Our diagnostics and sequencing customers keep running out of cycling capacity, not out of screens. I want a satellite 96-well PCR thermal cycler: no keys or display, just a status light, run by the master cycler they already own. One master runs two satellites, chained over CAN with 8-pin modular plugs. Address and bus end get set on the unit. We expect 1,500 a year, and parts plus assembly should stay under €900.

It takes standard 96-well plates (127.76 x 85.48 mm footprint, 9 mm pitch) in 0.1 and 0.2 mL, loose 0.2 mL tubes, and at least 60 tubes of 0.5 mL without swapping anything. Samples go from 4 to 99 °C, with at least 2.5 K/s up and 1.5 K/s down. Nothing may condense in the caps, so keep those at 100 °C or more, and press on them with 80 to 250 N in total whatever vessel is in. Closing and clamping is one hand, no adjusting, never more than 60 N. The lid must stay where it's let go and not drop on fingers.

Four have to stand side by side on a 1.2 m bench, 750 mm deep, under a shelf at 550 mm, with room to open the lids. All four run from one 16 A, 230 V circuit through ordinary C13 cords. One person carries it, so 11 kg at most. It gets wiped with 70% ethanol, and tubes do spill; none of that may reach the electrics. It has to pass IEC 61010-1, must not heat unless the lid is clamped, and must cut its own heating power if the control fails hot.

---

Four units on 1.2 m gives each 300 mm of width, and neighbours close off the sides, so I bring the air in through the floor and rear and out at the rear. Four on 16 A gives each 920 W. The two hard problems are moving heat both ways quickly and pressing evenly on caps of very different heights.

**One block for three vessels**

Interchangeable blocks would hold the 0.5 mL tubes, but the brief rules out swapping. The room between the 0.2 mL wells is free, so I put larger cones there: 11 x 7 places, less six that I need for clamp screws, gives 71. The price is a thin web. Diagonal neighbours lie 6.36 mm apart and their mouth radii add up to 6.0, which leaves 0.36 mm at the top. The block is milled from 6061, 14 mm high. Its 108 x 72 well field goes inside a plate's skirt.

After all the wells it weighs about 230 g, so it stores about 206 J/K, and 2.5 K/s takes 515 W. A resistance heater with air cooling can't reach 4 °C. Peltier modules do both when the current is reversed. Four 40 mm modules make an 80 mm square, which leaves 14 mm of the field bare at each end. Six 30 mm modules at 36 mm pitch cover 102 x 66 mm. I run them as three pairs, each pair in series on 24 V: 3 x 24 x 6.5 = 468 W, plus 100 W for the lid heater and 5 W for the fan. A bought 600 W supply covers that if the controller limits the current when it reverses hot modules, whose own voltage then adds to the supply's. I rate the input at 700 W.

Six M3 screws pass up through the sink and the modules' centre holes into the block. A conical washer keeps each one tight, and a glass-epoxy washer slows the heat that a steel screw would carry across. Damp air ruins cold modules, so two silicone sponge gaskets close the gap round them, pressed from 1.8 to 1.2 mm.

The sink is an extrusion with 22 fins, 39 mm deep. The gaps are at least 4.4 mm, over a tenth of the fin depth, which keeps the extrusion die sound.

**Stacking the body**

With the supply beside the sink, the unit comes to about 270 mm wide. That fits, but the block sits off centre, and lid, hinge and chassis lose their symmetry. So I stack: supply, controller board, 120 mm fan, finned sink, block. Air enters through floor slots and the punched rear panel, passes the supply and leaves by slots high in the rear.

A 4 mm aluminium deck carries the thermal unit and every post of the lid. It stands on two folded steel sides, which a 2 mm pan ties together. The sides are one part used twice, turned half round. At 1,500 units the €900 decides the sheet work: turret punch, laser and brake, no stamping dies. The supply, inlet, fan and cam followers are bought for the same reason.

The housing, base and lid cover are moulded in flame-rated PC-ABS with 3 mm walls and draft. Folded sheet would need separate parts for the drip lip, screw bosses and seam tongue.

**Pressing on caps 5.5 to 23 mm high**

Caps stand about 5.5 mm above the block for 0.1 mL, 11 for 0.2 mL, and 20 to 23 for 0.5 mL. A screw-down plate reaches them all but needs adjusting. I hang a heated aluminium plate on four long springs and let them absorb the difference. Each is 9.5 mm across in 1.1 mm wire, with 17 active coils and 63 mm free length, so its rate is 79,000 x 1.1⁴ / (8 x 8.4³ x 17) = 1.43 N/mm. Fitted at 47 mm, the four give 100 N on 0.1 mL vessels, 132 N on 0.2 mL and 201 N on the tallest tubes.

A front latch would put half of that on the hinge, and play there would tilt the plate. Instead, a handle turns a 12 mm shaft across the lid, in line with the block's centre. A steel hook at each end runs under a roller on a catch post, so the force closes through hook, post, deck, sink and block. The hinge carries none of it.

The same hooks are cranks. A 13 mm crank and a 22 mm link drive the spring carrier down 17.5 mm in a 100 degree swing. Raised, the plate clears 0.2 mL caps by 10.5 mm. The tallest 0.5 mL tubes keep the lid about 1.5 mm open, so there the hooks' lead-in has to draw it down. Locked, the crank lies 8 degrees past dead centre, so the springs hold the handle down.

Hooks and links are laser-cut steel with drilled or reamed pin holes. Carrier and lid frame are glass-filled PBT, because they sit close to a plate at 110 °C.

**A lid that stays put**

The lid weighs about 1.6 kg, with its centre 110 mm ahead of the hinge: 1,720 N mm shut. Open, the weight pulls the other way, so springs alone can't balance it everywhere. Two torsion springs give about 710 N mm shut and go slack at 80 degrees. Friction does the rest.

Each brake is a slit bronze block on the fixed 2.9 mm rod. Two conical washers pull it shut with 425 N. The screw lies 7.5 mm from the thin wall that the jaws bend about, and the rod 2.0 mm, so a jaw presses with about 1,600 N. With a friction of 0.12 that gives 2 x 1,600 x 0.12 x 1.45 = 560 N mm a brake. The pair holds 1,120. That leaves out the force that bends the wall until the jaws grip, so the bore's fit on the rod has to be worked out before release.

That sets the hinge springs. Wound by only 45 degrees, they would give about 400 N mm shut and leave the brakes 1,320, so the lid would sink over roughly the last 20 degrees. More friction would make it heavier to open and shut, so I wind them by 80 degrees instead. They are 1.4 mm wire, 9.5 mm in mean diameter, with 4.6 turns if the give of the legs is counted. Each gives 185,000 x 1.4⁴ / (64 x 9.5 x 4.6) x 1.40 = 355 N mm, which bends the wire to 1,320 N/mm², roughly 70% of its strength. Each opening takes that stress off and each closing puts it back, so their fatigue life still has to be calculated. Shut, where the load is greatest, the brakes then carry 1,720 - 710 = 1,010 N mm. That margin is thin: the lid sinks if friction falls below about 0.11.

When the lid shuts, magnets in the cover and the return springs under the carrier keep the handle raised.

**Spills and runaway heat**

A PPS tray surrounds the block, with an O-ring against the flange and a sponge seal up to the housing. PPS stands both the hot block and ethanol. A hose drains the tray out through the floor.

A magnet on the left hook closes a reed switch only when the lid is locked, and the controller heats only then. The relay that feeds the modules has its coil wired through three 133 °C thermal fuses at the block, so any one of them cuts the power without the processor. The lid heater has a thermal fuse of its own.

**Order of assembly**

1. Build sink, gaskets, block board, modules and block, and tighten the six screws evenly. Add the deck with its posts, then tray, duct, fan and controller.
2. Screw the chassis sides and the pan with its supply into the base. Lower the thermal unit on them, then fit the housing, cam followers, hinge springs and collars.
3. Build the lid separately. Set it on upright, where its springs are slack, and push the pointed rod in through a cheek. Tighten rod and brakes.
4. Fit the rear panel with its inlet and a snap-in blank, then calibrate.

**Check against the brief**

- Width: met, 250 mm of 300.
- Bench depth: met. The raised handle reaches 190 mm behind the open lid's unit, so 602 mm of 750.
- Shelf: met. The raised handle sweeps up to 461 mm, and to 491 mm if it is swung down while the lid is open, of 550.
- Mass: met by calculation, 9.2 kg of 11.
- Power: met by rating, 4 x 700 / 230 = 12.2 A of 16. The C14 inlet takes a C13 cord.
- Vessels: met, 96 wells at 9 mm and 71 for 0.5 mL.
- Cap force: met by calculation, 100 to 201 N. A few loose tubes must be spread out, with empty ones in the corners, or the plate tilts.
- One hand, no adjusting: met, one handle locks and presses.
- Hand force: to be tested. I estimate 42 to 47 N on 0.5 mL tubes, of 60 allowed.
- Lid stays where let go: to be tested. By calculation the brakes hold 1,120 N mm, and the lid needs at most 1,010 to keep it from sinking, a thin margin. The brakes depend on greased friction, on the bore's fit and on a few hundredths of a millimetre of preload, so the screws get trimmed on the first units.
- 4 to 99 °C, both ramp rates and caps at 100 °C: to be tested. The block alone takes 515 W up and 206 x 1.5 = 309 W down. Whether the modules can move that, with samples and losses, must first be worked out from their curves.
- Bus: two sockets, an address switch and a termination switch, as asked. There are no keys or display, only a status lamp.
- Spills, ethanol, heating interlock, power cut-out and IEC 61010-1: provided for, to be tested. The standard's rating and hot-surface marks aren't in the model yet.
- €900: not costed. Parts and assembly need a priced list before the design is released. Punched sheet, the shared chassis side and stock bought units serve it.

design.py (build123d, millimetres) builds the pieces and their assembly, and ends with product, the parts list, where each made piece names the folder of its shop programs. Its other words: bodies: what moves as one, the first standing still; joins: how the copies of a body hold; joints: a tree, each at 0 in the pose drawn; after: joints that move first; holds_by: the pair that keeps a setting, or hand, or load; stops: copies that meet at the end of a range; loops: pins that close a linkage; followers: pushed along until they touch; springs: their two ends; cables: drawn only; order: each copy with the way it comes from, and how far; show: about six seconds of the product at work; along: threaded on before the wire is fixed; pushed: stays until it is moved on; yearly: how many are made in a year; spec: the ratings, loads, sizes and flows of such a product; harnesses: wires and cables with their ends, holds and runs, cut to length. Part 1 of 3:

FILE: design.py
"""96-well thermal cycler, satellite unit. Its rear lies at y = 0, the user stands at +y."""
from functools import cache
from math import asin, cos, degrees, radians, sin, sqrt, tan

from build123d import *


# Housing and base
HALF, DEPTH, HEIGHT = 125, 412, 319
WALL, DRAFT, CORNER, EDGE = 3, 1, 22, 5
FOOT, BELLY, BASE_TOP, SEAM, TOP, CHEEK = 3, 14, 70.5, 71.5, 212, 230
FLOOR = BELLY + WALL
BASE_ROWS = [(FOOT, 5.5, 3), (35, 1.8, 1.5), (BASE_TOP, 0, 0)]  # height, and how far sides and ends draw in
LIP = 3  # tongue at the seam
PROUD, FRAME_HALF, MOUTH_HALF, RECESS = 1.5, 102.7, 100, 11
LEDGE, RECESS_TOP, BROW = 143, 205.5, 10
TROUGH_HALF, FLARE, SCOOP, SCOOP_END = 109, 6, 200.5, 26
KNEE, FASCIA, RIM = 265, 32, 5  # sloping front
VENT_L, VENT_H, VENT_X, VENT_TOP, VENT_PITCH, LOUVRE = 77, 4.2, 39.4, 196.3, 5.8, 4.5
INTAKE, INTAKES = (80, 4.5), [(x, 245 + 9 * k) for x in (-45, 45) for k in range(12)]  # floor slots
BAFFLE_Y, BAFFLE_Z = 10, 7
FEET = [(x, y) for x in (-106, 106) for y in (17, 385)]
HOUSING_SCREWS = [(x, y) for x in (-106, 106) for y in (20, 218)]
TOWERS, TOWER_TOP = [(x, 385) for x in (-70, 70)], 120  # screw the base to the housing's front
LAMP_AT, LAMP_Z = (-80, 290), 189

# Hinge
HINGE_Y, HINGE_Z, ROD_D, ROD_L, ROD_PLAY = 24, 222, 3, 204, 0.1
ROD_POINT = (1, 2)  # tip and length; it finds the holes
POST_X, POST_D, POST_TOP, POST_CAP = 49.5, 9.5, 226.5, (7.5, 2)
POST_BORE, TENON, POST_TAP = 3.2, (6, 3.5), 12  # two flats key each post into the deck
PLINTH_HALF, PLINTH_Y, PLINTH_TOP = 56, (17.9, 39), 217.5
LUG_X, LUG_T, LUG_R, LUG_TOP = (58.2, 77.3), 3.7, 6.5, 240
COLLAR_X, COLLAR_D, COLLAR_L, SET_X, COLLAR_LEAD = 60.4, 6, 14.7, 72, 0.8
COIL_X, COIL_R, COIL_WIRE, COIL_PITCH, COIL_TURNS = 61.3, 4.75, 1.4, 1.7, 4.25
COIL_LEGS, COIL_FREE = (13, 17), 80
BRAKE_X, BRAKE_L, BRAKE_Y, BRAKE_H, BRAKE_ARM, BRAKE_SLIT = 92, 16, (-2.5, 10), 8, 5.5, 0.8
DISC, DISC_FITTED, WASHER_T = (3.2, 7, 0.6), 0.78, 0.5  # DIN 6796 M3: bore, outside, thickness, and height under the brake screw; ISO 7089 M3
FLEX_X, FLEX_Y, FLEX_W = -20, 33, 31
GROMMET, GROMMET_T, SLIT, FLEX_SLOT = (44, 13, 1), 3, (FLEX_W + 0.5, 0.2, 0), (FLEX_W + 4, 4)  # grips the flat cable
GUARD, GUARD_HOLE = (46, 19, 3), (FLEX_W + 3, 8, 2)  # keeps it off the edge of the duct
ACCESS_D = 7  # the rod is pushed in through the cheeks

# Rear panel
PANEL_Y, PANEL_HALF, PANEL_TOP, PANEL_FOOT, SHEET = 7, 98, 142.5, 27, 1
HEX_AF, HEX_PITCH, HEX_X, HEX_Z = 4, 5.5, -81, 131.5
HEX_ROWS = [[(0, 1), (4, 26)], [(0, 27)], [(15, 27)], [(15, 27)], [(15, 29)], [(15, 28)], [(0, 0), (15, 29)], [(15, 28)],
            *[[(0, 29)], [(0, 28)]] * 3, *[[(0, 17)], [(0, 16)]] * 4]  # first and last hole of each run
JACK_X, SWITCH_X, SWITCH_Z, SWITCH_TRAVEL = (-67.5, -39.5), (-17, -8.5), 108.6, 3
BLANK_AT, BLANK_HOLE, INLET_AT, INLET_HOLE = (86, 129), (14, 15), (51.5, 48.5), (33.5, 27)
WINDOWS = [*[((x, 109), (18, 15.5)) for x in JACK_X], *[((x, SWITCH_Z), (6.5, 9.5)) for x in SWITCH_X],
           *[((-84, z), (8, 6)) for z in (110.2, 119.6)], (BLANK_AT, BLANK_HOLE), (INLET_AT, INLET_HOLE)]
PANEL_SCREW_X, PANEL_SCREW_Z, PANEL_FOOT_Y, ROCK = 68.5, 132.7, 20, 14
ROCKER_IN = (-9.3, 0, -1)  # its pivot in the inlet

# Inside the rocker switch
POLES, CHAMBER_W, STEM, STEM_L, STEM_SEAT = (-2.7, 2.7), 4.2, (3.6, 4), 12, 2
PLUNGER_D = 2.3
CLICK_SPRING = (PLUNGER_D, 0.3, 6)  # outside, wire and fitted length
FULCRUM, TILT, BLADE_W, BLADE_T = 14.5, 10, 3, 0.5  # each blade tips either way on an edge behind the pivot
CRADLE, CONTACT = (2.95, 3.8), (-8.7, 2.7)  # tip of the blade's ears and face of its contact, from that edge

# Chassis, deck and duct
CHASSIS_HALF, CHASSIS_Y, CHASSIS_Z, CHASSIS_T = 100, (32, 208), 21, 1.2
SIDE_FOOT, SIDE_Z = 72, CHASSIS_Z - CHASSIS_T
PAN_HALF, PAN_Y, PAN_T = CHASSIS_HALF - 3, (CHASSIS_Y[0], 372), 2
DECK_HALF, DECK_Y, DECK_Z, DECK_T = 115, (15, 248), 196, 4
PAN_TOP, DECK_TOP = CHASSIS_Z + PAN_T, DECK_Z + DECK_T
SIDE_SCREWS, NOSE_SCREWS = ([(x, y) for x in (-80, 80) for y in rows] for rows in ((45, 195), (360,)))
CHASSIS_SCREWS = SIDE_SCREWS + NOSE_SCREWS
DECK_SCREWS = [(x, y) for x in (-108.5, 108.5) for y in (50, 190)]
DUCT_Z, DUCT_Y, DUCT_TOP, TAB_W, TAB_LOW = 141.6, (11, 245), 195.5, 9, 128
FAN, FAN_T, FAN_Y, FAN_HOLES = 120, 25, 181, 105
SPACER, PCB = 40, 1.6
BOARD_HALF, BOARD_Y, BOARD_TOP = 94, (8.6, 118), DUCT_Z - SPACER
TONGUE_X, TONGUE_Y, POWER_AT = 62, 143, (79, 137)  # the 24 V header stands on a tongue, placed by its peg
SPACERS = [(x, y) for x in (-60, 60) for y in (36, 110)]
SUPPLY_X, SUPPLY_Y, SUPPLY_Z = (-86, 12), (16, 216), (28, 92)
SUPPLY_SCREWS = [(x, y) for x in (-65, -9) for y in (60, 175)]
MAINS_AT, DC_AT = (SUPPLY_X[1] + 10, 130, 50), (SUPPLY_X[1] + 10, 185, 50)
STUDS, PANEL_STUD_AT, RING_T = [(82, 118), (82, 150)], (23, PANEL_FOOT_Y), 0.8  # the inlet's earth has the first stud to itself
BRIDGE_AT, BRIDGE = (58, 92), (26, 4, 4)  # for the tie of the mains wires
CLINCH = {3: 4.2, 4: 5.4}  # holes for clinch nuts

# Thermal unit
BLOCK_Y, PITCH, CONE = 135, 9, 17
SMALL_WELL, LARGE_WELL, TIP_D = (5.6, 10.1), (6.4, 11.5), 3  # mouth and depth for 0.2 and 0.5 mL
FIELD, FLANGE, BLOCK_H, BLOCK_R = (108, 72), (118, 88, 2.5), 14, 4
MODULE, MODULE_T, MODULE_LEAD, FOIL = 30, 3.6, 12, 0.2
MODULES = [(x * 4 * PITCH, y * 2 * PITCH) for x in (-1, 0, 1) for y in (-1, 1)]
WELLS = [((i - 5.5) * PITCH, (j - 3.5) * PITCH) for i in range(12) for j in range(8)]
LARGE_WELLS = [at for i in range(-5, 6) for j in range(-3, 4) if (at := (i * PITCH, j * PITCH)) not in MODULES]
SENSORS, SENSOR_D, SENSOR_DEEP, POCKET_D = [(x * PITCH, 0) for x in (-4.5, 0.5, 4.5)], 2, 4, 2.8
DOWELS, DOWEL_D, DOWEL_SEAT, DOWEL_Z = [(x * PITCH, 0) for x in (-5.5, 5.5)], 2.5, 2.48, (-4.5, 9.5)  # guide board and block, before the sensors enter
TRENCH_Y, TRENCH = 36.5, (104, 6, 1.5)  # room for the modules' leads and the thermal fuses
FUSES, FUSE_LEADS = [(x, TRENCH_Y) for x, _ in MODULES[::2]], 16
BLOCK_Z = DECK_Z + MODULE_T + 2 * FOIL
BLOCK_TOP, DOWEL_DEEP = BLOCK_Z + BLOCK_H, DECK_Z + DOWEL_Z[1] + 0.5 - BLOCK_Z
SINK, SINK_L, SINK_BASE, SINK_H, FIN = 150, 148, 10, 49, 1.8
FINS = [s * x for s in (-1, 1) for x in (5.5, 11.75, 18, 24.25, 30.5, 41.5, 48, 54.5, 61, 67.5, (SINK - FIN) / 2)]
SINK_SCREWS, BEZEL_SCREWS = ([(u, v) for u in (-x, x) for v in (-y, y)] for x, y in ((4 * PITCH, 69), (58, 62)))
DUCT_SCREW_Y, DUCT_SCREW_Z = (-60, 60), DECK_Z - SINK_BASE / 2
GASKET, GASKET_HOLE, GASKET_T, SQUEEZE = (136, 104, 4), (110, 79, 2), 1.8, 0.6
RING_Z = DECK_Z + GASKET_T - SQUEEZE
EAR_X, EAR_Y, REED_AT = 94, (-50, -16), (-82, -20)
OPENING, DRIP_LIP, DRIP_Z = (132, 106), 2, 205  # room for an SBS plate and two fingers
TRAY, TRAY_WALL, TRAY_FLOOR, TRAY_H, BEZEL_T = (138, 112), 2.2, 1.8, 7, 2.5  # the bezel is a drip tray
CORD, CORD_GAP, GROOVE_H, KERB_H = 2, 1.6, 2.3, 3.1  # O-ring between block and bezel
DRAIN_AT, GUTTER, SPIGOT_L, HOSE, HOSE_L, HOSE_HOLE = (86, BLOCK_Y + 46), 8, 12, (6, 9), 188, 12
TOP_SEAL, TOP_SEAL_HOLE, TOP_SEAL_T = (204, 124, 6), (OPENING[0] + 2 * DRIP_LIP + 0.4, OPENING[1] + 2 * DRIP_LIP + 0.4, 6.2), 3

# Plugs of the boards, pin by pin
PLUG_X, PEG_Y, PEG_PITCH = 83, PANEL_Y + 8.15, 11.43
PELTIER_NETS = [f"TEC{n}{leg}" for n in range(3) for leg in "AB"]
BLOCK_NETS = PELTIER_NETS[::2] + PELTIER_NETS[::-2]
SENSOR_NETS = ["T2", "GND", "T1", "GND", "T0", "GND", "SINK", "LOCKED", "FUSED", "CUTOUT"]
POWER_NETS, FAN_NETS = ["GND", "+24V"] * 2, ["GND", "FUSED", "TACHO", "PWM"]
LID_NETS = ["LID_24V"] * 12 + ["HEAT"] * 12 + ["-"] * 2 + ["T3"] * 2 + ["GND"] * 2

# Lid
LID_HALF, LID_Y, LID_Z, LID_EDGE, LID_DRAFT, LID_OPEN = 106.7, (15, 228), 215.5, 6, 0.8, 95
NOTCH, NOTCH_TOP, BEVEL = (81.5, 80), 229, 1.8
LID_NOSE = 36

# Inside the lid
LID_FLOOR, RIB, LID_BACK, LID_RIM = 213.5, 2.5, 42, 227.5
LID_WINDOW, PAD_AT = (132, 96), (85, 212)
PILLARS, PILLAR_TOP = [(x, y) for x in (-55, 55) for y in (62, 202)], 301
SHAFT_Z, SHAFT_D, SHAFT_HALF, FLAT, HUB_D = 284, 12, 98, 4, 18
CRANK, LINK, OVER_CENTRE, SWING, PIN = 13, 22, 8, 100, 6
CARRIER, CARRIER_Z, GUIDE_X, GUIDE_TOP = (157, 98), 256.5, 72, 222.5
PLAY, PRESS, STEEL = 0.3, 0.03, 3
LINK_X = CARRIER[0] / 2 + PLAY
HOOK_X = LINK_X + STEEL + PLAY
PIVOT_X, PIVOT_L = LINK_X - 0.1, 2.8  # shoulder and length of the carrier's pivots; they end inside the links, and the hooks pass over them
CATCH_X, CATCH_Z, CATCH_SEAT, ROLLER_D, ROLLER_W = 90.5, 226, 3.75, 8, 5
HOOK_R, HOOK_OUT, HOOK_TIP, HOOK_LEAD = SHAFT_Z - CATCH_Z, 71, -90, 20
HOOK_REST, HOLDER_Y, HOLDER = 27.8, BLOCK_Y + 48, (15, 4)  # the raised hooks lie this far over the shaft, each under a magnet
FLAG_AT, FLAG = (66.5, -16), (20, 8, 2)  # radius, angle and size of the magnet that comes over the reed when the lid is locked
ARM_X, ARM_T, ARM_L, ARM_DROOP, GRIP_D = 107.3, 10, 130, 15, 14
PLATE, PLATE_T = (124, 88), 6
PLATE_SPRING, RETURN_SPRING = (9.5, 1.1, 47), (9.5, 1, 18)  # outside, wire and fitted length
PLATE_POSTS = [(x, y) for x in (-56, 56) for y in (-38, 38)]
PLATE_Z = BLOCK_TOP + 4  # 0.1 mL vessels lift it by 1.5, 0.2 mL by 7, 0.5 mL by 16 to 19
SHOULDER_D, SHOULDER, HEATER, HEATER_T, PLATE_TOP = 5, 50, (100, 84), 0.4, PLATE_Z + PLATE_T
CUP_Z, LIFT_Z = PLATE_TOP + PLATE_SPRING[2], GUIDE_TOP + RETURN_SPRING[2]  # where the springs bear on the carrier
SKIRT, SKIRT_HOLE, SKIRT_T = (148, 120, 10), (140, 112, 6), 2  # length, width and corner radius
INSULATION, INSULATION_T = (100, 66, 3), 4
END_TAP, END_DRILL = 11, 14

CUT, KEEP = Mode.SUBTRACT, Mode.INTERSECT
UP = (Align.CENTER, Align.CENTER, Align.MIN)


def slope(angle):
    return tan(radians(angle))


def span(size, middle=0):
    return middle - size / 2, middle + size / 2


def polar(radius, angle):
    """A place about the lock shaft; the angle runs from straight down toward the front."""
    return radius * sin(radians(angle)), -radius * cos(radians(angle))


def link_drop(handle):
    """How far the carrier's pivots hang under the shaft."""
    out, up = polar(CRANK, handle - OVER_CENTRE)
    return sqrt(LINK**2 - out**2) - up


def hexagon(row, k):
    """The place of a vent hole in the rear panel."""
    return HEX_X + (k + row % 2 / 2) * HEX_PITCH, HEX_Z - row * HEX_PITCH * sin(radians(60))


CRANK_AT = polar(CRANK, -OVER_CENTRE)
PIVOT_Z, STROKE = SHAFT_Z - link_drop(0), link_drop(0) - link_drop(SWING)
PLATE_TRAVEL = PIVOT_Z - (PLATE_TOP + HEATER_T + INSULATION_T)  # until the felt meets the carrier's ribs
GRIP_AT = (BLOCK_Y + ARM_L * cos(radians(ARM_DROOP)), SHAFT_Z - ARM_L * sin(radians(ARM_DROOP)))
HEXAGONS = [hexagon(row, k) for row, runs in enumerate(HEX_ROWS) for first, last in runs for k in range(first, last + 1)]
FAN_SCREWS = [(x, y) for x in span(FAN_HOLES) for y in span(FAN_HOLES, FAN_Y)]
ROD = ROD_D - ROD_PLAY
POST_Y = HINGE_Y + (POST_BORE - ROD) / 2  # the set screws press the rod to the rear of its holes
HINGE_POSTS, CATCH_POSTS = [(x, POST_Y) for x in span(2 * POST_X)], [(x, BLOCK_Y) for x in span(2 * CATCH_X)]
POSTS = HINGE_POSTS + CATCH_POSTS
POST_HOLES = [((x, 0), POST_D - 1) for x, _ in CATCH_POSTS]  # in the top seal
BRAKE_SCREWS, BRAKE_Z = [(x, HINGE_Y + BRAKE_ARM) for x in span(2 * BRAKE_X)], HINGE_Z - BRAKE_H / 2
BRAKE_SEAT = LID_FLOOR + RIB + WASHER_T
PLUNGER_TOP = STEM_SEAT + CLICK_SPRING[2]
PLUNGER_BALL = (FULCRUM * cos(radians(TILT)) - BLADE_T - PLUNGER_D / 2) / cos(radians(TILT + ROCK / 2))  # from the rocker's pivot
HOLDERS = [(x, HOLDER_Y) for x in span(2 * HOOK_X + STEEL)]


def drafted(sketch, plane, high, angle):
    """A sketch drawn up from its plane; it narrows by the draft angle."""
    with BuildPart() as prism:
        extrude(sketch, high)
        if angle:
            draft(prism.faces().filter_by(Axis.Z, reverse=True), Plane.XY, angle)
    return plane * prism.part


def box(x, y, z, r=0, draft=0, mode=Mode.ADD):
    """A block over the spans x and y, from z[0] to z[1]; it narrows that way by its draft."""
    with BuildSketch() as plan:
        size = abs(x[1] - x[0]), abs(y[1] - y[0])
        RectangleRounded(*size, r) if r else Rectangle(*size)
    add(drafted(plan.sketch, Plane((sum(x) / 2, sum(y) / 2, z[0]), (1, 0, 0), (0, 0, z[1] - z[0])), abs(z[1] - z[0]), draft), mode=mode)


def pins(places, z, d, draft=0, mode=Mode.ADD):
    """Round bosses or holes from z[0] to z[1]; they narrow that way by their draft."""
    h = abs(z[1] - z[0])
    with Locations([Location((*at, z[0]), (180 * (z[1] < z[0]), 0, 0)) for at in places]):
        Cone(d / 2, d / 2 - h * slope(draft), h, align=UP, mode=mode) if draft else Cylinder(d / 2, h, align=UP, mode=mode)


def cross(places, x, d, mode=CUT):
    """Holes or pins along x, at places (y, z)."""
    with Locations([(sum(x) / 2, *at) for at in places]):
        Cylinder(d / 2, abs(x[1] - x[0]), rotation=(0, 90, 0), mode=mode)


def outline(plane, points, grow=0):
    """A face through points (u, v) or (u, v, corner radius)."""
    with BuildSketch(plane) as face:
        Polygon(*[p[:2] for p in points], align=None)
        for u, v, r in (p for p in points if len(p) > 2):
            fillet(face.vertices().sort_by_distance((u, v, 0))[0], r)
        if grow:
            offset(amount=grow, kind=Kind.INTERSECTION)
    return face.sketch


def side(points, x, grow=0, mode=Mode.ADD):
    """A section (y, z) drawn out over the span x."""
    extrude(outline(Plane.YZ.offset(x[0]), points, grow), x[1] - x[0], dir=(1, 0, 0), mode=mode)


def front(points, y, mode=Mode.ADD):
    """A section (x, z) drawn out over the span y."""
    extrude(outline(Plane.XZ.offset(-y[0]), points), y[1] - y[0], dir=(0, 1, 0), mode=mode)


def mirrored(half):
    return [*half, *[(-p[0], *p[1:]) for p in reversed(half)]]


def rim(part, way=1):
    """The edges where the faces that look up (or down) meet the walls."""
    edges = [e for f in part.faces() if way * f.normal_at().Z > 0.5 for e in f.edges()]
    return [e for e in edges if edges.count(e) == 1]


def flatted(d, across):
    """A round with two flats."""
    with BuildSketch() as section:
        Circle(d / 2)
        Rectangle(across, 2 * d, mode=KEEP)
    return section.sketch


def slot(long, wide, deep, angle=4):
    """The steel that forms a vent slot."""
    with BuildSketch() as plan:
        SlotOverall(long, wide)
    return drafted(plan.sketch, Plane.XY, deep, angle)


def pillars(places, low, top):
    """Hollow pillars, each with the seat of a screw under its top."""
    pins(places, (low, top), 16.5, DRAFT)
    pins(places, (low, top - WALL), 11.5, DRAFT, CUT)
    pins(places, (top, top - WALL), 4.2, 0, CUT)


# Housings

def trough(grow):
    """The hollow between the cheeks: a scoop at the rear, the deck, and the sloping front."""
    with BuildPart() as hollow:
        half = [(TROUGH_HALF + FLARE * (1 + 10 / SCOOP_END), -10), (TROUGH_HALF, SCOOP_END, 30), (TROUGH_HALF, DEPTH + 10)]
        extrude(outline(Plane.XY.offset(CHEEK + 1), mirrored(half), grow), CHEEK - SEAM, dir=(0, 0, -1))
        draft([f for f in hollow.faces() if abs(f.normal_at().X) > 0.5], Plane.XY.offset(TOP), -DRAFT)
        side([(-SCOOP_END, 2 * SCOOP - TOP), (SCOOP_END, TOP, 15), (KNEE, TOP, 55), (DEPTH + 20, TOP - (DEPTH + 20 - KNEE) * slope(FASCIA)),
              (DEPTH + 20, HEIGHT), (-SCOOP_END, HEIGHT)], (-HALF, HALF), grow, KEEP)
        fillet([e for e in rim(hollow.part, -1) if abs(e.center().X) > 1], 4 + grow)
    return hollow.part


def housing_form(inset):
    with BuildPart() as form:
        box(span(2 * (HALF - inset)), (PROUD + inset, DEPTH - inset), (SEAM, CHEEK + 1), CORNER - inset, DRAFT)
        side([(-10, 0), (DEPTH + 10, 0), (DEPTH + 10, TOP + RIM - (DEPTH + 10 - KNEE) * slope(FASCIA)),
              (KNEE - (CHEEK - TOP - RIM) / slope(FASCIA), CHEEK, 90), (-10, CHEEK)], span(3 * HALF), -inset, KEEP)
        fillet(rim(form.part), EDGE - inset)
        add(trough(inset), mode=CUT)
        box(span(2 * (PLINTH_HALF - inset)), (PLINTH_Y[0] + inset, PLINTH_Y[1] - inset), (TOP - 6, PLINTH_TOP - inset), 4 - inset, DRAFT / 2)
    return form.part


def hood():
    """The raised frame round the rear recess."""
    with BuildPart() as frame:
        box(span(2 * FRAME_HALF), (0, SCOOP_END + 10), (SEAM, TOP), 0, DRAFT / 2)
        side([(0, SEAM), ((TOP - 4 - SEAM) * slope(DRAFT), TOP - 4, 2), (BROW, TOP), (DEPTH, TOP), (DEPTH, SEAM)], (-HALF, HALF), 0, KEEP)
    return frame.part


@cache
def housing_room():
    with BuildPart() as room:
        add(housing_form(WALL))
        box(span(2 * (FRAME_HALF - 2 * WALL)), (RECESS, SCOOP_END + 8), (SCOOP, TOP - WALL), 0, DRAFT)
        box(span(2 * HALF - WALL), (PROUD + WALL / 2, DEPTH - WALL / 2), (SEAM, SEAM + LIP), CORNER - WALL / 2, DRAFT)
        box(span(2 * (MOUTH_HALF + WALL + 0.2)), (-10, RECESS + WALL + 0.5), (TOP, SEAM), 0, DRAFT / 2, CUT)
        pins(HOUSING_SCREWS, (TOP + 1, DECK_TOP), 12, DRAFT, CUT)
        pins(HINGE_POSTS, (TOP - WALL - 1, PLINTH_TOP), POST_D + 0.7, DRAFT / 2)
        # drip lip, the chimney that pinches the grommet, and bosses for base and lamp
        box(span(OPENING[0] + 2 * DRIP_LIP), span(OPENING[1] + 2 * DRIP_LIP, BLOCK_Y), (TOP - WALL, DRIP_Z), 6, DRAFT, CUT)
        box(span(FLEX_SLOT[0] + 5, FLEX_X), span(FLEX_SLOT[1] + 5, FLEX_Y), (PLINTH_TOP, DECK_TOP + GROMMET_T - SQUEEZE), 3, DRAFT, CUT)
        pins(TOWERS, (TOWER_TOP + 20, TOWER_TOP), 7.8, DRAFT, CUT)
        pins(TOWERS, (TOWER_TOP, TOWER_TOP + 12), 2.95, DRAFT / 2)
        pins([LAMP_AT], (LAMP_Z + 9, LAMP_Z + 1), 9, DRAFT, CUT)
    return room.part


@cache
def rear_recess():
    """The panel's opening and, over the sloping ledge, the recess with its louvres."""
    with BuildPart() as recess:
        with BuildSketch(mode=Mode.PRIVATE) as mouth:
            Rectangle(2 * (MOUTH_HALF + 40 * slope(2)), 2 * (RECESS_TOP + 43 * slope(2)))
        add(drafted(mouth.sketch, Plane((0, -40, 0), (1, 0, 0), (0, 1, 0)), 40 + RECESS + WALL + 1, 2))
        side([(-40, SEAM), (RECESS + WALL + 1, SEAM), (RECESS + WALL + 1, LEDGE), (0, LEDGE + 0.3), (0, LEDGE + 1.3), (RECESS, LEDGE + 6.3),
              (RECESS + 0.5, HEIGHT), (-40, HEIGHT)], (-HALF, HALF), 0, KEEP)
        with Locations([Location((x, RECESS, VENT_TOP - k * VENT_PITCH), (LOUVRE - 90, 0, 0)) * Pos(0, 0, -1) for x in (-VENT_X, VENT_X) for k in range(8)]):
            add(slot(VENT_L, VENT_H, WALL + 2, LOUVRE + DRAFT))
    return recess.part


@cache
def make_housing(drilled=True):
    with BuildPart() as housing:
        add([housing_form(0), hood()])
        for x in (-COIL_X, COIL_X):
            box(span(5.5, x), (PLINTH_Y[0], HINGE_Y - 2), (TOP, TOP + 1.2), 0, 8)
        add([housing_room(), rear_recess()], mode=CUT)
        box(span(86), (PLINTH_Y[0] - 1, PLINTH_Y[0] + 1.2), (PLINTH_TOP + 1, PLINTH_TOP - 2), 0, DRAFT, CUT)
        pins(CATCH_POSTS, (TOP + 1, TOP - WALL - 1), POST_D + 1, DRAFT, CUT)
        pins([LAMP_AT], (TOP, LAMP_Z), 5.1, 0, CUT)
        pins([(x, HINGE_Y - COIL_R) for x in (-COIL_X, COIL_X)], (TOP + 2, TOP - WALL - 1), COIL_WIRE + 0.3, 0, CUT)
        box(span(FLEX_SLOT[0], FLEX_X), span(FLEX_SLOT[1], FLEX_Y), (PLINTH_TOP + 1, DECK_TOP), 1.5, DRAFT / 2, CUT)
        box(span(OPENING[0]), span(OPENING[1], BLOCK_Y), (TOP + 1, DRIP_Z - 1), 4, DRAFT / 2, CUT)
        pins(HOUSING_SCREWS, (TOP + 6, DECK_TOP + WALL), 7.2, DRAFT, CUT)
        pins(HOUSING_SCREWS, (DECK_TOP + WALL, DECK_TOP), 3.6, 0, CUT)
        if drilled:
            for s in (-1, 1):
                cross([(HINGE_Y, HINGE_Z)], (s * LID_HALF, s * HALF), ACCESS_D)
    return housing.part


def base_form(inset):
    with BuildPart() as form:
        for z, sides, ends in BASE_ROWS:
            with BuildSketch(Plane((0, (DEPTH + PROUD) / 2, z + inset * (z == FOOT)))):
                RectangleRounded(2 * (HALF - sides - inset), DEPTH - PROUD - 2 * (ends + inset), CORNER - sides - inset)
        loft()
        fillet(rim(form.part, -1), EDGE - inset)
        if not inset:
            with BuildPart(mode=Mode.PRIVATE) as frame:
                box(span(2 * FRAME_HALF), (0, CORNER + EDGE), (BASE_TOP, FOOT), 0, DRAFT / 2)
                side([(0, BASE_TOP), (DEPTH, BASE_TOP), (DEPTH, FOOT), (BASE_ROWS[0][2], FOOT)], (-HALF, HALF), 0, KEEP)
            add(frame.part)
        box(span(2 * (MOUTH_HALF - 0.5 + inset)), (-10, DEPTH + 10), (0, BELLY + inset), 0, DRAFT, CUT)
    return form.part


@cache
def base_room():
    with BuildPart() as room:
        add(base_form(WALL))
        box(span(2 * (HALF - WALL)), (PROUD + WALL, DEPTH - WALL), (BASE_TOP, SEAM + LIP), CORNER - WALL)
        box(span(2 * (FRAME_HALF + 0.2)), (-10, RECESS + WALL), (FOOT, SEAM + LIP), 0, DRAFT / 2, CUT)
        box(span(2 * MOUTH_HALF), (-10, RECESS + 2 * WALL), (SEAM + LIP, FLOOR), 0, DRAFT / 2)
        for places, top in ((SIDE_SCREWS, SIDE_Z), (NOSE_SCREWS, CHASSIS_Z)):
            pins(places, (BELLY, top), 15.5, DRAFT, CUT)
    return room.part


@cache
def make_base():
    with BuildPart() as base:
        add(base_form(0))
        with BuildPart(mode=Mode.PRIVATE) as tongue:
            box(span(2 * HALF - WALL - 0.4), (PROUD + WALL / 2 + 0.2, DEPTH - WALL / 2 - 0.2), (BASE_TOP, SEAM + LIP - 0.5), CORNER - WALL / 2, DRAFT)
            box(span(2 * (FRAME_HALF + 1)), (-10, RECESS + WALL), (BASE_TOP, SEAM + LIP), 0, 0, CUT)
        add(tongue.part)
        add(base_room(), mode=CUT)
        box(span(2 * FRAME_HALF - 2), span(2.2, BAFFLE_Y + 1), (BELLY, BAFFLE_Z), 0, DRAFT)
        pins(CHASSIS_SCREWS, (BELLY, SIDE_Z - WALL), 9.5, DRAFT, CUT)
        pins(CHASSIS_SCREWS, (SIDE_Z - WALL, CHASSIS_Z), 4.8, 0, CUT)
        pillars(TOWERS, BELLY, TOWER_TOP)
        pins([DRAIN_AT], (BELLY, FLOOR), HOSE[1] - 0.4, 0, CUT)
        pins([(x, PANEL_FOOT_Y) for x in span(2 * PANEL_SCREW_X)], (BELLY, FLOOR), 4, 0, CUT)
        with Locations([(*at, BELLY) for at in INTAKES]):
            add(slot(*INTAKE, WALL), mode=CUT)
    return base.part


def cover_form(inset):
    with BuildPart() as form:
        box(span(2 * (LID_HALF - inset)), (LID_Y[0] + inset, LID_Y[1] - inset), (LID_Z, HEIGHT - inset), 0, LID_DRAFT)
        fillet(form.edges().group_by(Axis.Z)[-1].sort_by(Axis.Y)[-1], LID_NOSE - inset)
        fillet([e for e in form.edges() if e.center().Z > LID_Z + 1 and (abs(e.center().X) > 1 or e.center().Y < HINGE_Y)], LID_EDGE - inset)
    return form.part


def cover_notch():
    """The notch and the bevel that let the lid swing round its hinge."""
    with BuildPart() as notch:
        front(mirrored([(NOTCH[0], LID_Z), (NOTCH[1], NOTCH_TOP)]), (-40, LID_Y[0] + WALL + 1))
        box(span(10.6), (-40, LID_Y[0] + WALL + 0.9), (NOTCH_TOP - 1, NOTCH_TOP + 0.7), 0, 3)
        side([(-40, LID_Z), (LID_Y[0] + BEVEL, LID_Z), (LID_Y[0], HINGE_Z + 0.4), (-40, HINGE_Z + 0.4)], (-HALF, HALF))
    return notch.part


@cache
def cover_room():
    with BuildPart() as room:
        add(cover_form(WALL))
        pins(PILLARS, (HEIGHT, PILLAR_TOP), 7.6, DRAFT, CUT)
        pins(PILLARS, (PILLAR_TOP, PILLAR_TOP + 12), 2.95, DRAFT / 2)
        pins(HOLDERS, (HEIGHT, SHAFT_Z + HOOK_REST), HOLDER[0] + 4.4, DRAFT, CUT)  # the raised hooks stop on these rims
        pins(HOLDERS, (SHAFT_Z + HOOK_REST, HEIGHT - WALL), HOLDER[0] + 0.2, DRAFT / 2)
        for s in (-1, 1):  # lower stop of the hooks while the lid is open
            box((s * LINK_X, s * LID_HALF), span(2.2, BLOCK_Y - HOOK_OUT + 1.5), (HEIGHT, SHAFT_Z + 0.5), 0, DRAFT / 2, CUT)
    return room.part


def make_cover():
    with BuildPart() as cover:
        add(cover_form(0))
        add([cover_room(), cover_notch()], mode=CUT)
        cross([(BLOCK_Y, SHAFT_Z)], (-HALF, HALF), HUB_D + 1)
        cross([(HINGE_Y, HINGE_Z)], (-HALF, HALF), ROD_D + 1.5)
    return cover.part


def make_blank():
    (w, h), face = BLANK_HOLE, 1.2
    with BuildPart() as blank:
        box(span(w + 2), span(h + 2), (0, face), 0.6, 3)
        for s in (-1, 1):  # snap legs
            leg = [(-1.15, 0), (-0.05, 0), (-0.05, -SHEET - 0.05), (0.35, -SHEET - 0.05), (0.35, -SHEET - 0.55), (-0.1, -3), (-1.1, -3)]
            front([(s * (w / 2 + x), z) for x, z in leg], span(h - 0.3))
    return blank.part


# Sheet metal

def make_rear_panel():
    y, t, low = PANEL_Y, SHEET, FLOOR + 2 * SHEET
    screws = span(2 * PANEL_SCREW_X)
    vent = RegularPolygon(HEX_AF / 2, 6, major_radius=False, rotation=30).wire()
    holes = [*[Pos(at) * vent for at in HEXAGONS], *[Pos(at) * Rectangle(*size).wire() for at, size in WINDOWS],
             *[Pos(x, PANEL_SCREW_Z) * Circle(1.9).wire() for x in screws]]
    wall = Face(Pos(0, (PANEL_TOP + low) / 2) * Rectangle(2 * PANEL_HALF, PANEL_TOP - low).wire(), holes)
    with BuildPart() as panel:
        side([(y, low + t), (y, FLOOR, 2 * t), (PANEL_FOOT, FLOOR), (PANEL_FOOT, FLOOR + t), (y + t, FLOOR + t, t), (y + t, low + t)], span(2 * PANEL_HALF))
        pins([(x, PANEL_FOOT_Y) for x in screws], (FLOOR, FLOOR + t), CLINCH[3], mode=CUT)
        pins([PANEL_STUD_AT], (FLOOR, FLOOR + t), 4, mode=CUT)
        extrude(Plane.XZ.offset(-y) * wall, t, dir=(0, 1, 0))
    return panel.part


def make_chassis():
    with BuildPart() as chassis:
        z, (x, y), (long, wide, high) = (CHASSIS_Z, PAN_TOP), BRIDGE_AT, BRIDGE
        box(span(2 * PAN_HALF), PAN_Y, z)
        for places, d in ((CHASSIS_SCREWS, CLINCH[4]), (SUPPLY_SCREWS, 4.8), (STUDS, 4), ([DRAIN_AT], HOSE_HOLE)):
            pins(places, z, d, mode=CUT)
        with Locations([(*at, CHASSIS_Z) for at in INTAKES]):
            add(slot(*INTAKE, PAN_T, 0), mode=CUT)
        box(span(wide, x), span(long, y), z, mode=CUT)
        arch = [(y + u, v) for u, v in mirrored([(long / 2, 0), (long / 2 - high, high)])]
        side([(u, PAN_TOP + v) for u, v in arch] + [(u, CHASSIS_Z + v) for u, v in reversed(arch)], span(wide, x))
    return chassis.part


def make_chassis_side():
    x, t = CHASSIS_HALF, CHASSIS_T
    with BuildPart() as wall:
        front([(SIDE_FOOT, SIDE_Z), (x, SIDE_Z, 2 * t), (x, DECK_Z - t, t), (DECK_HALF, DECK_Z - t), (DECK_HALF, DECK_Z),
               (x - t, DECK_Z, 2 * t), (x - t, CHASSIS_Z, t), (SIDE_FOOT, CHASSIS_Z)], CHASSIS_Y)
        pins(SIDE_SCREWS[2:], (SIDE_Z, CHASSIS_Z), 4.8, mode=CUT)
        pins([DRAIN_AT], (SIDE_Z, CHASSIS_Z), HOSE_HOLE, mode=CUT)
        pins(DECK_SCREWS[2:], (DECK_Z - t, DECK_Z), CLINCH[4], mode=CUT)
    return wall.part


def make_duct():
    with BuildPart() as duct:
        x, y, z, t = SINK / 2, DUCT_Y[1], DUCT_Z, SHEET
        front(mirrored([(x + t, z, 2 * t), (x + t, DUCT_TOP), (x, DUCT_TOP), (x, z + t, t)]), (DECK_Y[0], y - 3 * t))
        side([(DUCT_Y[0], z), (y, z, 2 * t), (y, DUCT_TOP), (y - t, DUCT_TOP), (y - t, z + t, t), (DUCT_Y[0], z + t)], span(2 * (x - 2 * t)))
        y = PANEL_Y + t
        for at in span(2 * PANEL_SCREW_X):
            side([(DUCT_Y[0], z), (DUCT_Y[0], z + t), (y, z + t, 2 * t), (y, TAB_LOW), (y + t, TAB_LOW), (y + t, z, t)], span(TAB_W, at))
            with Locations(Location((at, y, PANEL_SCREW_Z), (-90, 0, 0))):
                Cylinder(CLINCH[3] / 2, t, align=UP, mode=CUT)
        pins([(0, FAN_Y)], (z, z + t), FAN - 4, mode=CUT)
        pins(FAN_SCREWS, (z, z + t), CLINCH[4], mode=CUT)
        pins(SPACERS, (z, z + t), 3.4, mode=CUT)
        box(span(FLEX_W + 6, FLEX_X), span(11, FLEX_Y), (z, z + t), 3, mode=CUT)
        cross([(BLOCK_Y + at, DUCT_SCREW_Z) for at in DUCT_SCREW_Y], (-HALF, HALF), 4.8)
    return duct.part


DECK_HOLES = {3: HOUSING_SCREWS + [(x, BLOCK_Y + y) for x, y in BEZEL_SCREWS], 4.5: [(x, BLOCK_Y + y) for x, y in SINK_SCREWS], 5: DECK_SCREWS, HOSE_HOLE: [DRAIN_AT]}


def make_deck():
    with BuildPart() as deck:
        box(span(2 * DECK_HALF), DECK_Y, (0, DECK_T), 4)
        box(span(GASKET[0] + 2), span(GASKET[1] + 2, BLOCK_Y), (0, DECK_T), 3, mode=CUT)
        box(span(2 * EAR_X + 3), (BLOCK_Y + EAR_Y[0] - 1, BLOCK_Y + EAR_Y[1] + 1), (0, DECK_T), 3, mode=CUT)
        box(span(FLEX_SLOT[0], FLEX_X), span(FLEX_SLOT[1] + 0.5, FLEX_Y), (0, DECK_T), 1.5, mode=CUT)
        with Locations(POSTS):
            add(drafted(flatted(POST_D + 0.3, TENON[0] + 0.15), Plane.XY, DECK_T, 0), mode=CUT)
        for d, places in DECK_HOLES.items():
            pins(places, (0, DECK_T), d, mode=CUT)
    return deck.part


# Thermal unit

def sink_section(skim=0):
    low = [(x + s * FIN / 2, z) for x in sorted(FINS) for s, z in ((-1, -SINK_BASE), (-1, -SINK_H), (1, -SINK_H), (1, -SINK_BASE))]
    return [(-SINK / 2, skim), *low[1:-1], (SINK / 2, skim)]


def make_heat_sink():
    with BuildPart() as sink:
        front(sink_section(), span(SINK_L))
        pins(MODULES + SINK_SCREWS, (0, -SINK_BASE), 4, mode=CUT)
        pins(DOWELS, (0, DOWEL_Z[0] - 0.5), DOWEL_SEAT, mode=CUT)
        for s in (-1, 1):
            cross([(y, -SINK_BASE / 2) for y in DUCT_SCREW_Y], (s * SINK / 2, s * (SINK / 2 - 9)), 4)
            cross([(y, -SINK_BASE / 2) for y in DUCT_SCREW_Y], (s * SINK / 2, s * (SINK / 2 - 12)), 3.3)
    return sink.part


def well(mouth, deep, relief):
    """The cone that a tube seats in; it ends in a relief for the tube's tip, or in a round."""
    floor, tip = mouth / 2 - deep * slope(CONE / 2), TIP_D / 2
    end = [(tip, (tip - mouth / 2) / slope(CONE / 2)), (tip, -deep)] if relief else [(floor, -deep, tip)]
    with BuildPart() as hollow:
        revolve(outline(Plane.XZ, [(0, 0), (mouth / 2, 0), *end, (0, -deep)]), Axis.Z)
    return hollow.part


def make_block():
    with BuildPart() as block:
        box(span(FLANGE[0]), span(FLANGE[1]), (0, FLANGE[2]), BLOCK_R)
        box(span(FIELD[0]), span(FIELD[1]), (0, BLOCK_H), BLOCK_R)
        for places, hollow in ((WELLS, well(*SMALL_WELL, True)), (LARGE_WELLS, well(*LARGE_WELL, False))):
            with Locations([(*at, BLOCK_H) for at in places]):
                add(hollow, mode=CUT)
        with Locations([(0, y) for y in span(2 * TRENCH_Y)]):
            add(slot(*TRENCH, 0), mode=CUT)
        pins(MODULES, (0, 6), 3, mode=CUT)
        pins(MODULES, (0, 8), 2.5, mode=CUT)
        pins(SENSORS, (0, SENSOR_DEEP + 0.5), POCKET_D, mode=CUT)
        pins(DOWELS, (0, DOWEL_DEEP), POCKET_D, mode=CUT)
    return block.part


def make_pad(t, size, window=None, holes=()):
    """A flat soft piece: gasket, seal, skirt, insulation, edge guard or grommet."""
    with BuildPart() as pad:
        box(span(size[0]), span(size[1]), (0, t), size[2])
        if window:
            box(span(window[0]), span(window[1]), (0, t), window[2], mode=CUT)
        for at, d in holes:
            pins([at], (0, t), d, mode=CUT)
    return pad.part


def bezel_groove():
    with BuildPart() as groove:
        box(span(FLANGE[0] + 2 * CORD_GAP), span(FLANGE[1] + 2 * CORD_GAP), (0, GROOVE_H), BLOCK_R + CORD_GAP, DRAFT / 2)
    return groove.part


def make_bezel():
    """A tray round the block; spills and condensate leave it by a gutter and a spigot."""
    x, y = DRAIN_AT[0], DRAIN_AT[1] - BLOCK_Y
    with BuildPart() as bezel:
        pins(BEZEL_SCREWS, (0, BEZEL_T), 10, 2)
        for wall, z, mode in ((TRAY_WALL, (0, TRAY_H), Mode.ADD), (0, (TRAY_H, TRAY_FLOOR), CUT)):
            box(span(TRAY[0] + 2 * wall), span(TRAY[1] + 2 * wall), z, 4 + wall, DRAFT, mode)
            box((FLANGE[0] / 2, x + GUTTER / 2 + wall), span(GUTTER + 2 * wall, y), z, 3 + wall, DRAFT, mode)
        box(span(FLANGE[0] + 8), span(FLANGE[1] + 8), (0, KERB_H), BLOCK_R + 4, 3)  # a kerb keeps water off the O-ring
        add(bezel_groove(), mode=CUT)
        box(span(FLANGE[0] + 1), span(FLANGE[1] + 1), (KERB_H, GROOVE_H), BLOCK_R + 0.5, DRAFT, CUT)
        pins([(x, y)], (0, -SPIGOT_L), HOSE[0] + 0.7, DRAFT / 2)
        pins([(x, y)], (TRAY_FLOOR, -SPIGOT_L), 4.2, DRAFT / 2, CUT)
        pins(BEZEL_SCREWS, (BEZEL_T, 0), 3.6, 0, CUT)
    return bezel.part


def make_block_board():
    with BuildPart() as board:
        box(span(GASKET[0]), span(GASKET[1]), (0, PCB), GASKET[2])
        box(span(2 * EAR_X), EAR_Y, (0, PCB), 3)
        for x, y in MODULES:
            box(span(MODULE + 1, x), span(MODULE + 1, y), (0, PCB), 1, mode=CUT)
        pins(DOWELS, (0, PCB), DOWEL_D + 0.1, mode=CUT)
    return board.part


def make_controller(drilled=True):
    with BuildPart() as board:
        box(span(2 * BOARD_HALF), BOARD_Y, (0, PCB), 3)
        box((TONGUE_X, BOARD_HALF), (BOARD_Y[0], TONGUE_Y), (0, PCB), 3)
        pins(SPACERS, (0, PCB), 3.4, mode=CUT)
        if drilled:
            pins([POWER_AT], (0, PCB), 3, mode=CUT)
            pins([(x, PEG_Y) for jack in JACK_X for x in span(PEG_PITCH, jack)], (0, PCB), 3.2, mode=CUT)
            pins([(x, PEG_Y - 3.05) for x in span(15.54, JACK_X[1])], (0, PCB), 1.6, mode=CUT)  # tabs of the shield
    return board.part


# Hinge and lock

def keyed_post(top):
    """A round post on the deck, with two flats on its tenon and an M4 thread in it."""
    across, low = TENON[0], -TENON[1]
    pins([(0, 0)], (low, top - DECK_TOP), POST_D)
    chamfer(edges().filter_by(GeomType.CIRCLE), 0.3)
    for s in (-1, 1):
        box((s * across / 2, s * POST_D), span(2 * POST_D), (low, 0), mode=CUT)
    pins([(0, 0)], (low, low + POST_TAP), 4, mode=CUT)
    pins([(0, 0)], (low, low + POST_TAP + 3), 3.3, mode=CUT)


def make_hinge_post():
    with BuildPart() as post:
        keyed_post(POST_TOP)
        pins([(0, 0)], (POST_TOP - DECK_TOP, POST_TOP - DECK_TOP + POST_CAP[1]), POST_CAP[0])
        cross([(0, HINGE_Z - DECK_TOP)], span(POST_D), POST_BORE)
        with Locations(Location((0, 0, HINGE_Z - DECK_TOP), (-90, 0, 0))):
            Cylinder(2, POST_D, align=UP, mode=CUT)  # for the set screw
    return post.part


def make_catch_post():
    with BuildPart() as post:
        keyed_post(CATCH_Z + POST_D / 2)
        box((-POST_D, -CATCH_SEAT), span(POST_D), span(POST_D, CATCH_Z - DECK_TOP), mode=CUT)
        cross([(0, CATCH_Z - DECK_TOP)], span(POST_D), 4)
    return post.part


def make_rod():
    with BuildPart() as rod:
        half = [(0, ROD_L / 2), (ROD_POINT[0] / 2, ROD_L / 2), (ROD / 2, ROD_L / 2 - ROD_POINT[1])]
        revolve(outline(Plane.XZ, half + [(r, -z) for r, z in reversed(half)]), Axis.Z)
    return rod.part


def make_collar():
    with BuildPart() as collar:
        pins([(0, 0)], (0, COLLAR_L), COLLAR_D)
        chamfer(collar.edges().filter_by(GeomType.CIRCLE), 0.3)
        pins([(0, 0)], (0, COLLAR_L), ROD_D, mode=CUT)
        chamfer(collar.edges().filter_by(GeomType.CIRCLE).sort_by(SortBy.RADIUS)[:2], COLLAR_LEAD)
        cross([(0, SET_X - COLLAR_X)], (0, COLLAR_D), 3)
    return collar.part


def make_brake():
    """A slit block on the lid, which a sprung screw draws shut on the fixed rod; greased."""
    with BuildPart() as brake:
        box(span(BRAKE_L), BRAKE_Y, span(BRAKE_H))
        cross([(0, 0)], span(BRAKE_L), ROD)
        box(span(BRAKE_L), (0, BRAKE_Y[1]), span(BRAKE_SLIT), mode=CUT)
        pins([(0, BRAKE_ARM)], (0, -BRAKE_H / 2), 3.3, mode=CUT)
        pins([(0, BRAKE_ARM)], (0, BRAKE_H / 2), 3, mode=CUT)
    return brake.part


def make_hinge_spring(hand):
    """One leg stands in the housing, the other lifts the lid frame."""
    with BuildPart() as spring:
        with BuildLine() as wire:
            coil = Helix(COIL_PITCH, COIL_PITCH * COIL_TURNS, COIL_R, lefthand=hand > 0)
            Line(coil @ 0 - (0, -hand * COIL_LEGS[0]), coil @ 0)
            Line(coil @ 1, coil @ 1 + (-COIL_LEGS[1], 0))
        path = Plane((0, 0, 0), (0, -1, 0), (hand, 0, 0)) * Wire(wire.line.edges())
        with BuildSketch(Plane(path @ 0, z_dir=path % 0)):
            Circle(COIL_WIRE / 2)
        sweep(path=path, is_frenet=True)
    return spring.part

@cache
def make_lid_frame(drilled=True):
    half, floor, roof = LID_HALF - WALL - 0.6, LID_FLOOR + RIB, HINGE_Z + COIL_R + COIL_WIRE / 2
    with BuildPart() as frame:
        box(span(2 * half), (LID_BACK, LID_Y[1] - WALL - 0.6), (LID_FLOOR, LID_RIM), 3, DRAFT)
        box(span(2 * (half - RIB - 0.3)), (LID_BACK + RIB + 0.3, LID_Y[1] - WALL - RIB - 0.9), (LID_RIM, floor), 1, DRAFT, CUT)
        box(span(LID_WINDOW[0] + 2 * RIB), span(LID_WINDOW[1] + 2 * RIB, BLOCK_Y), (floor, floor + 6), 6, DRAFT)
        for s in (-1, 1):
            box((s * (NOTCH[0] + 0.5), s * half), (HINGE_Y - 2.5, LID_BACK + 4), (LID_FLOOR, floor), 1.5, DRAFT)
            box((s * (half - RIB), s * (half - 0.2)), (HINGE_Y - 1, LID_BACK + 2), (floor, floor + 4), 0, DRAFT)
            for x in LUG_X:  # they rise behind the cover's wall, and bear it when the lid is open
                box(span(LUG_T, s * x), (LID_Y[0] + WALL + 0.3, LID_BACK + 2), (HINGE_Z - LUG_R, LUG_TOP), 0.8, DRAFT / 2)
            box((s * (LUG_X[0] - 1.2), s * (LUG_X[1] + 1.2)), (FLEX_Y, LID_BACK + RIB + 0.5), (roof, roof + RIB), 0, DRAFT)
            for z, x, long in ((floor, (half - 3.9, half - 0.3), 90), (SHAFT_Z + 14, (half - 3.1, half - 1.1), 24)):  # tower
                with BuildSketch(Plane((s * sum(x) / 2, BLOCK_Y, z))):
                    Rectangle(x[1] - x[0], long)
            loft()
            for y in span(58, BLOCK_Y):  # its gussets
                for z, x, thick in ((floor, (CATCH_X - 4, half - 2), 2.4), (floor + 36, (half - 4.5, half - 2.4), 1.7)):
                    with BuildSketch(Plane((s * sum(x) / 2, y, z))):
                        Rectangle(x[1] - x[0], thick)
                loft()
            for y in span(71, BLOCK_Y):  # ribs that take the return springs' push to the tower
                box((s * (LID_WINDOW[0] / 2 + 1), s * (half - 2)), span(2.2, y), (floor, floor + 5), 0, DRAFT)
            box((s * LINK_X, s * (CATCH_X + 6.5)), span(50, BLOCK_Y), (floor, LID_FLOOR), 2, DRAFT, CUT)
        guides = [(x, BLOCK_Y) for x in span(2 * GUIDE_X)]
        pins(guides, (floor, GUIDE_TOP), 11.5, DRAFT)
        pins(guides, (GUIDE_TOP, LID_FLOOR), PIN if drilled else PIN - 0.3, 0, CUT)
        box(span(LID_WINDOW[0]), span(LID_WINDOW[1], BLOCK_Y), (GUIDE_TOP, LID_FLOOR), 4, DRAFT / 2, CUT)
        pillars(PILLARS, LID_FLOOR, PILLAR_TOP)
        pins(BRAKE_SCREWS, (floor, BRAKE_Z), 12.5, DRAFT)
        pins(BRAKE_SCREWS, (LID_FLOOR, BRAKE_SEAT), 7.8, DRAFT, CUT)
        pins(BRAKE_SCREWS, (BRAKE_SEAT, BRAKE_Z), 3.6, 0, CUT)
        if drilled:
            cross([(BLOCK_Y, SHAFT_Z)], (-HALF, HALF), HUB_D)
            cross([(HINGE_Y, HINGE_Z)], span(2 * NOTCH[0]), ROD_D)
            for s in (-1, 1):  # the inner lugs bear, the outer ones only keep the collars
                cross([(HINGE_Y, HINGE_Z)], (s * SET_X, s * NOTCH[0]), ROD_D + 0.5)
    return frame.part


def make_carrier(drilled=True):
    (w, d), low, top = CARRIER, PIVOT_Z, CARRIER_Z + WALL
    guides = [(x, 0) for x in span(2 * GUIDE_X)]
    with BuildPart() as carrier:
        box(span(w), span(d), (low, top), 6, DRAFT)
        box(span(w - 2 * RIB), span(d - 2 * RIB), (low, CARRIER_Z), 3.5, DRAFT, CUT)
        for y in (-24, 0, 24):
            box(span(w - RIB), span(2.2, y), (CARRIER_Z, low), 0, DRAFT)
        for x in (-44, 0, 44):
            box(span(2.2, x), span(d - RIB), (CARRIER_Z, low), 0, DRAFT)
        pins(guides, (CARRIER_Z, LIFT_Z), 11.6, DRAFT)
        for s in (-1, 1):
            cross([(0, low)], (s * GUIDE_X, s * PIVOT_X), PIN + 3, Mode.ADD)
            cross([(0, low)], (s * PIVOT_X, s * (PIVOT_X + PIVOT_L)), PIN - 0.1, Mode.ADD)
        pins(PLATE_POSTS, (top, PLATE_TOP + SHOULDER), 15.6, DRAFT)
        pins(PLATE_POSTS, (CARRIER_Z, CUP_Z), PLATE_SPRING[0] + 1.2, DRAFT, CUT)
        pins(PLATE_POSTS, (PLATE_TOP + SHOULDER, CUP_Z), SHOULDER_D + 0.6, DRAFT / 2, CUT)
        pins(guides, (LIFT_Z, top), PIN + PLAY, 0, CUT) if drilled else pins(guides, (LIFT_Z, top), PIN, DRAFT / 2, CUT)
    return carrier.part


def shaft_section(play):
    return flatted(SHAFT_D + 2 * play, 2 * (FLAT + play))


def make_hook():
    pin, hub = ROLLER_D / 2, 11
    inner, throat = HOOK_R + pin + PLAY / 2, HOOK_R - pin - 1
    root, knee = (polar(r, 90 - SWING + degrees(asin(HOOK_REST / r))) for r in (HOOK_OUT, 45))  # the edge between them meets the magnet
    tip, nose, lead = polar(HOOK_OUT, HOOK_TIP), polar(HOOK_OUT - 3, HOOK_TIP), polar(inner, HOOK_TIP + HOOK_LEAD)
    with BuildPart() as hook:
        with BuildSketch() as plate:
            with BuildLine():
                RadiusArc(root, tip, HOOK_OUT)
                Polyline(tip, nose, lead)
                RadiusArc(lead, (0, -inner), -inner)
                Polyline((0, -inner), (pin, -inner), (pin, -throat), (-4, 2 - throat), (-hub, -CRANK), (-hub, 0))  # seat of the roller
                ThreePointArc((-hub, 0), (0, hub), (hub, 0))
                Polyline((hub, 0), knee, root)
            make_face()
            for corner, r in ((root, 1), (tip, 1), (nose, 1), (lead, 10), (knee, 2), ((pin, -inner), 2), ((pin, -throat), 2)):
                fillet(plate.vertices().sort_by_distance((*corner, 0))[0], r)
            add(shaft_section(0.12), rotation=-ARM_DROOP, mode=CUT)
            with Locations(CRANK_AT):
                Circle((PIN - PRESS) / 2, mode=CUT)
        extrude(amount=STEEL)
    return hook.part


def make_link():
    with BuildPart() as link:
        with BuildSketch() as plate:
            Rectangle(7, LINK)
            with GridLocations(0, LINK, 1, 2):
                Circle(5.8)
            fillet([v for v in plate.vertices() if abs(v.Y) < LINK / 2 - 1], 3)
            with GridLocations(0, LINK, 1, 2):
                Circle(PIN / 2 + 0.05, mode=CUT)
        extrude(amount=STEEL)
    return link.part


def tapped_bar(d, length):
    """A round bar along z with an M4 thread in each end."""
    Cylinder(d / 2, length)
    chamfer(edges().filter_by(GeomType.CIRCLE), 0.5)
    for s in (-1, 1):
        pins([(0, 0)], (s * length / 2, s * (length / 2 - END_TAP)), 4, mode=CUT)
        pins([(0, 0)], (s * length / 2, s * (length / 2 - END_DRILL)), 3.3, mode=CUT)


def make_shaft():
    with BuildPart() as shaft:
        tapped_bar(SHAFT_D, 2 * SHAFT_HALF)
        for s in (-1, 1):
            for x in ((FLAT, SHAFT_D), (-SHAFT_D, -FLAT)):
                box(x, span(SHAFT_D), (s * HOOK_X, s * SHAFT_HALF), mode=CUT)
    return shaft.part


def make_grip():
    with BuildPart() as grip:
        tapped_bar(GRIP_D, 2 * ARM_X)
    return grip.part


def arm_form(inset):
    with BuildSketch() as plan:
        big, small = 15 - inset, 12 - inset
        lean = asin((big - small) / ARM_L)
        Polygon(*[(x + r * sin(lean), s * r * cos(lean)) for x, r, s in ((0, big, -1), (ARM_L, small, -1), (ARM_L, small, 1), (0, big, 1))], align=None)
        Circle(big)
        with Locations((ARM_L, 0)):
            Circle(small)
    return drafted(plan.sketch, Plane.XY, ARM_T - inset, 2)


def make_arm():
    end, seat = HOOK_X + STEEL - ARM_X, SHAFT_HALF + PLAY - ARM_X
    with BuildPart() as arm:
        add(arm_form(0))
        fillet(rim(arm.part), 3)
        add(arm_form(WALL), mode=CUT)
        box((0, ARM_L), span(2), (ARM_T - WALL, 0), 0, DRAFT)
        pins([(0, 0)], (ARM_T - WALL, end), HUB_D, DRAFT / 2)
        pins([(ARM_L, 0)], (ARM_T - WALL, 0), GRIP_D + 0.2, DRAFT)
        add(drafted(shaft_section(0.14), Plane.XY.offset(end), seat - end, DRAFT / 2), mode=CUT)
        for x, z in ((0, seat), (ARM_L, 0)):
            pins([(x, 0)], (ARM_T, z + WALL), 9.4, DRAFT, CUT)
            pins([(x, 0)], (z + WALL, z), 4.4, 0, CUT)
    return arm.part


def make_pressure_plate():
    with BuildPart() as plate:
        box(span(PLATE[0]), span(PLATE[1]), (0, PLATE_T), 4)
        pins(PLATE_POSTS, (0, PLATE_T), 4, mode=CUT)
    return plate.part


def make_spring(outer, wire, fitted):
    with BuildPart() as spring:
        pins([(0, 0)], (0, fitted), outer)
        pins([(0, 0)], (0, fitted), outer - 2 * wire, mode=CUT)
    return spring.part
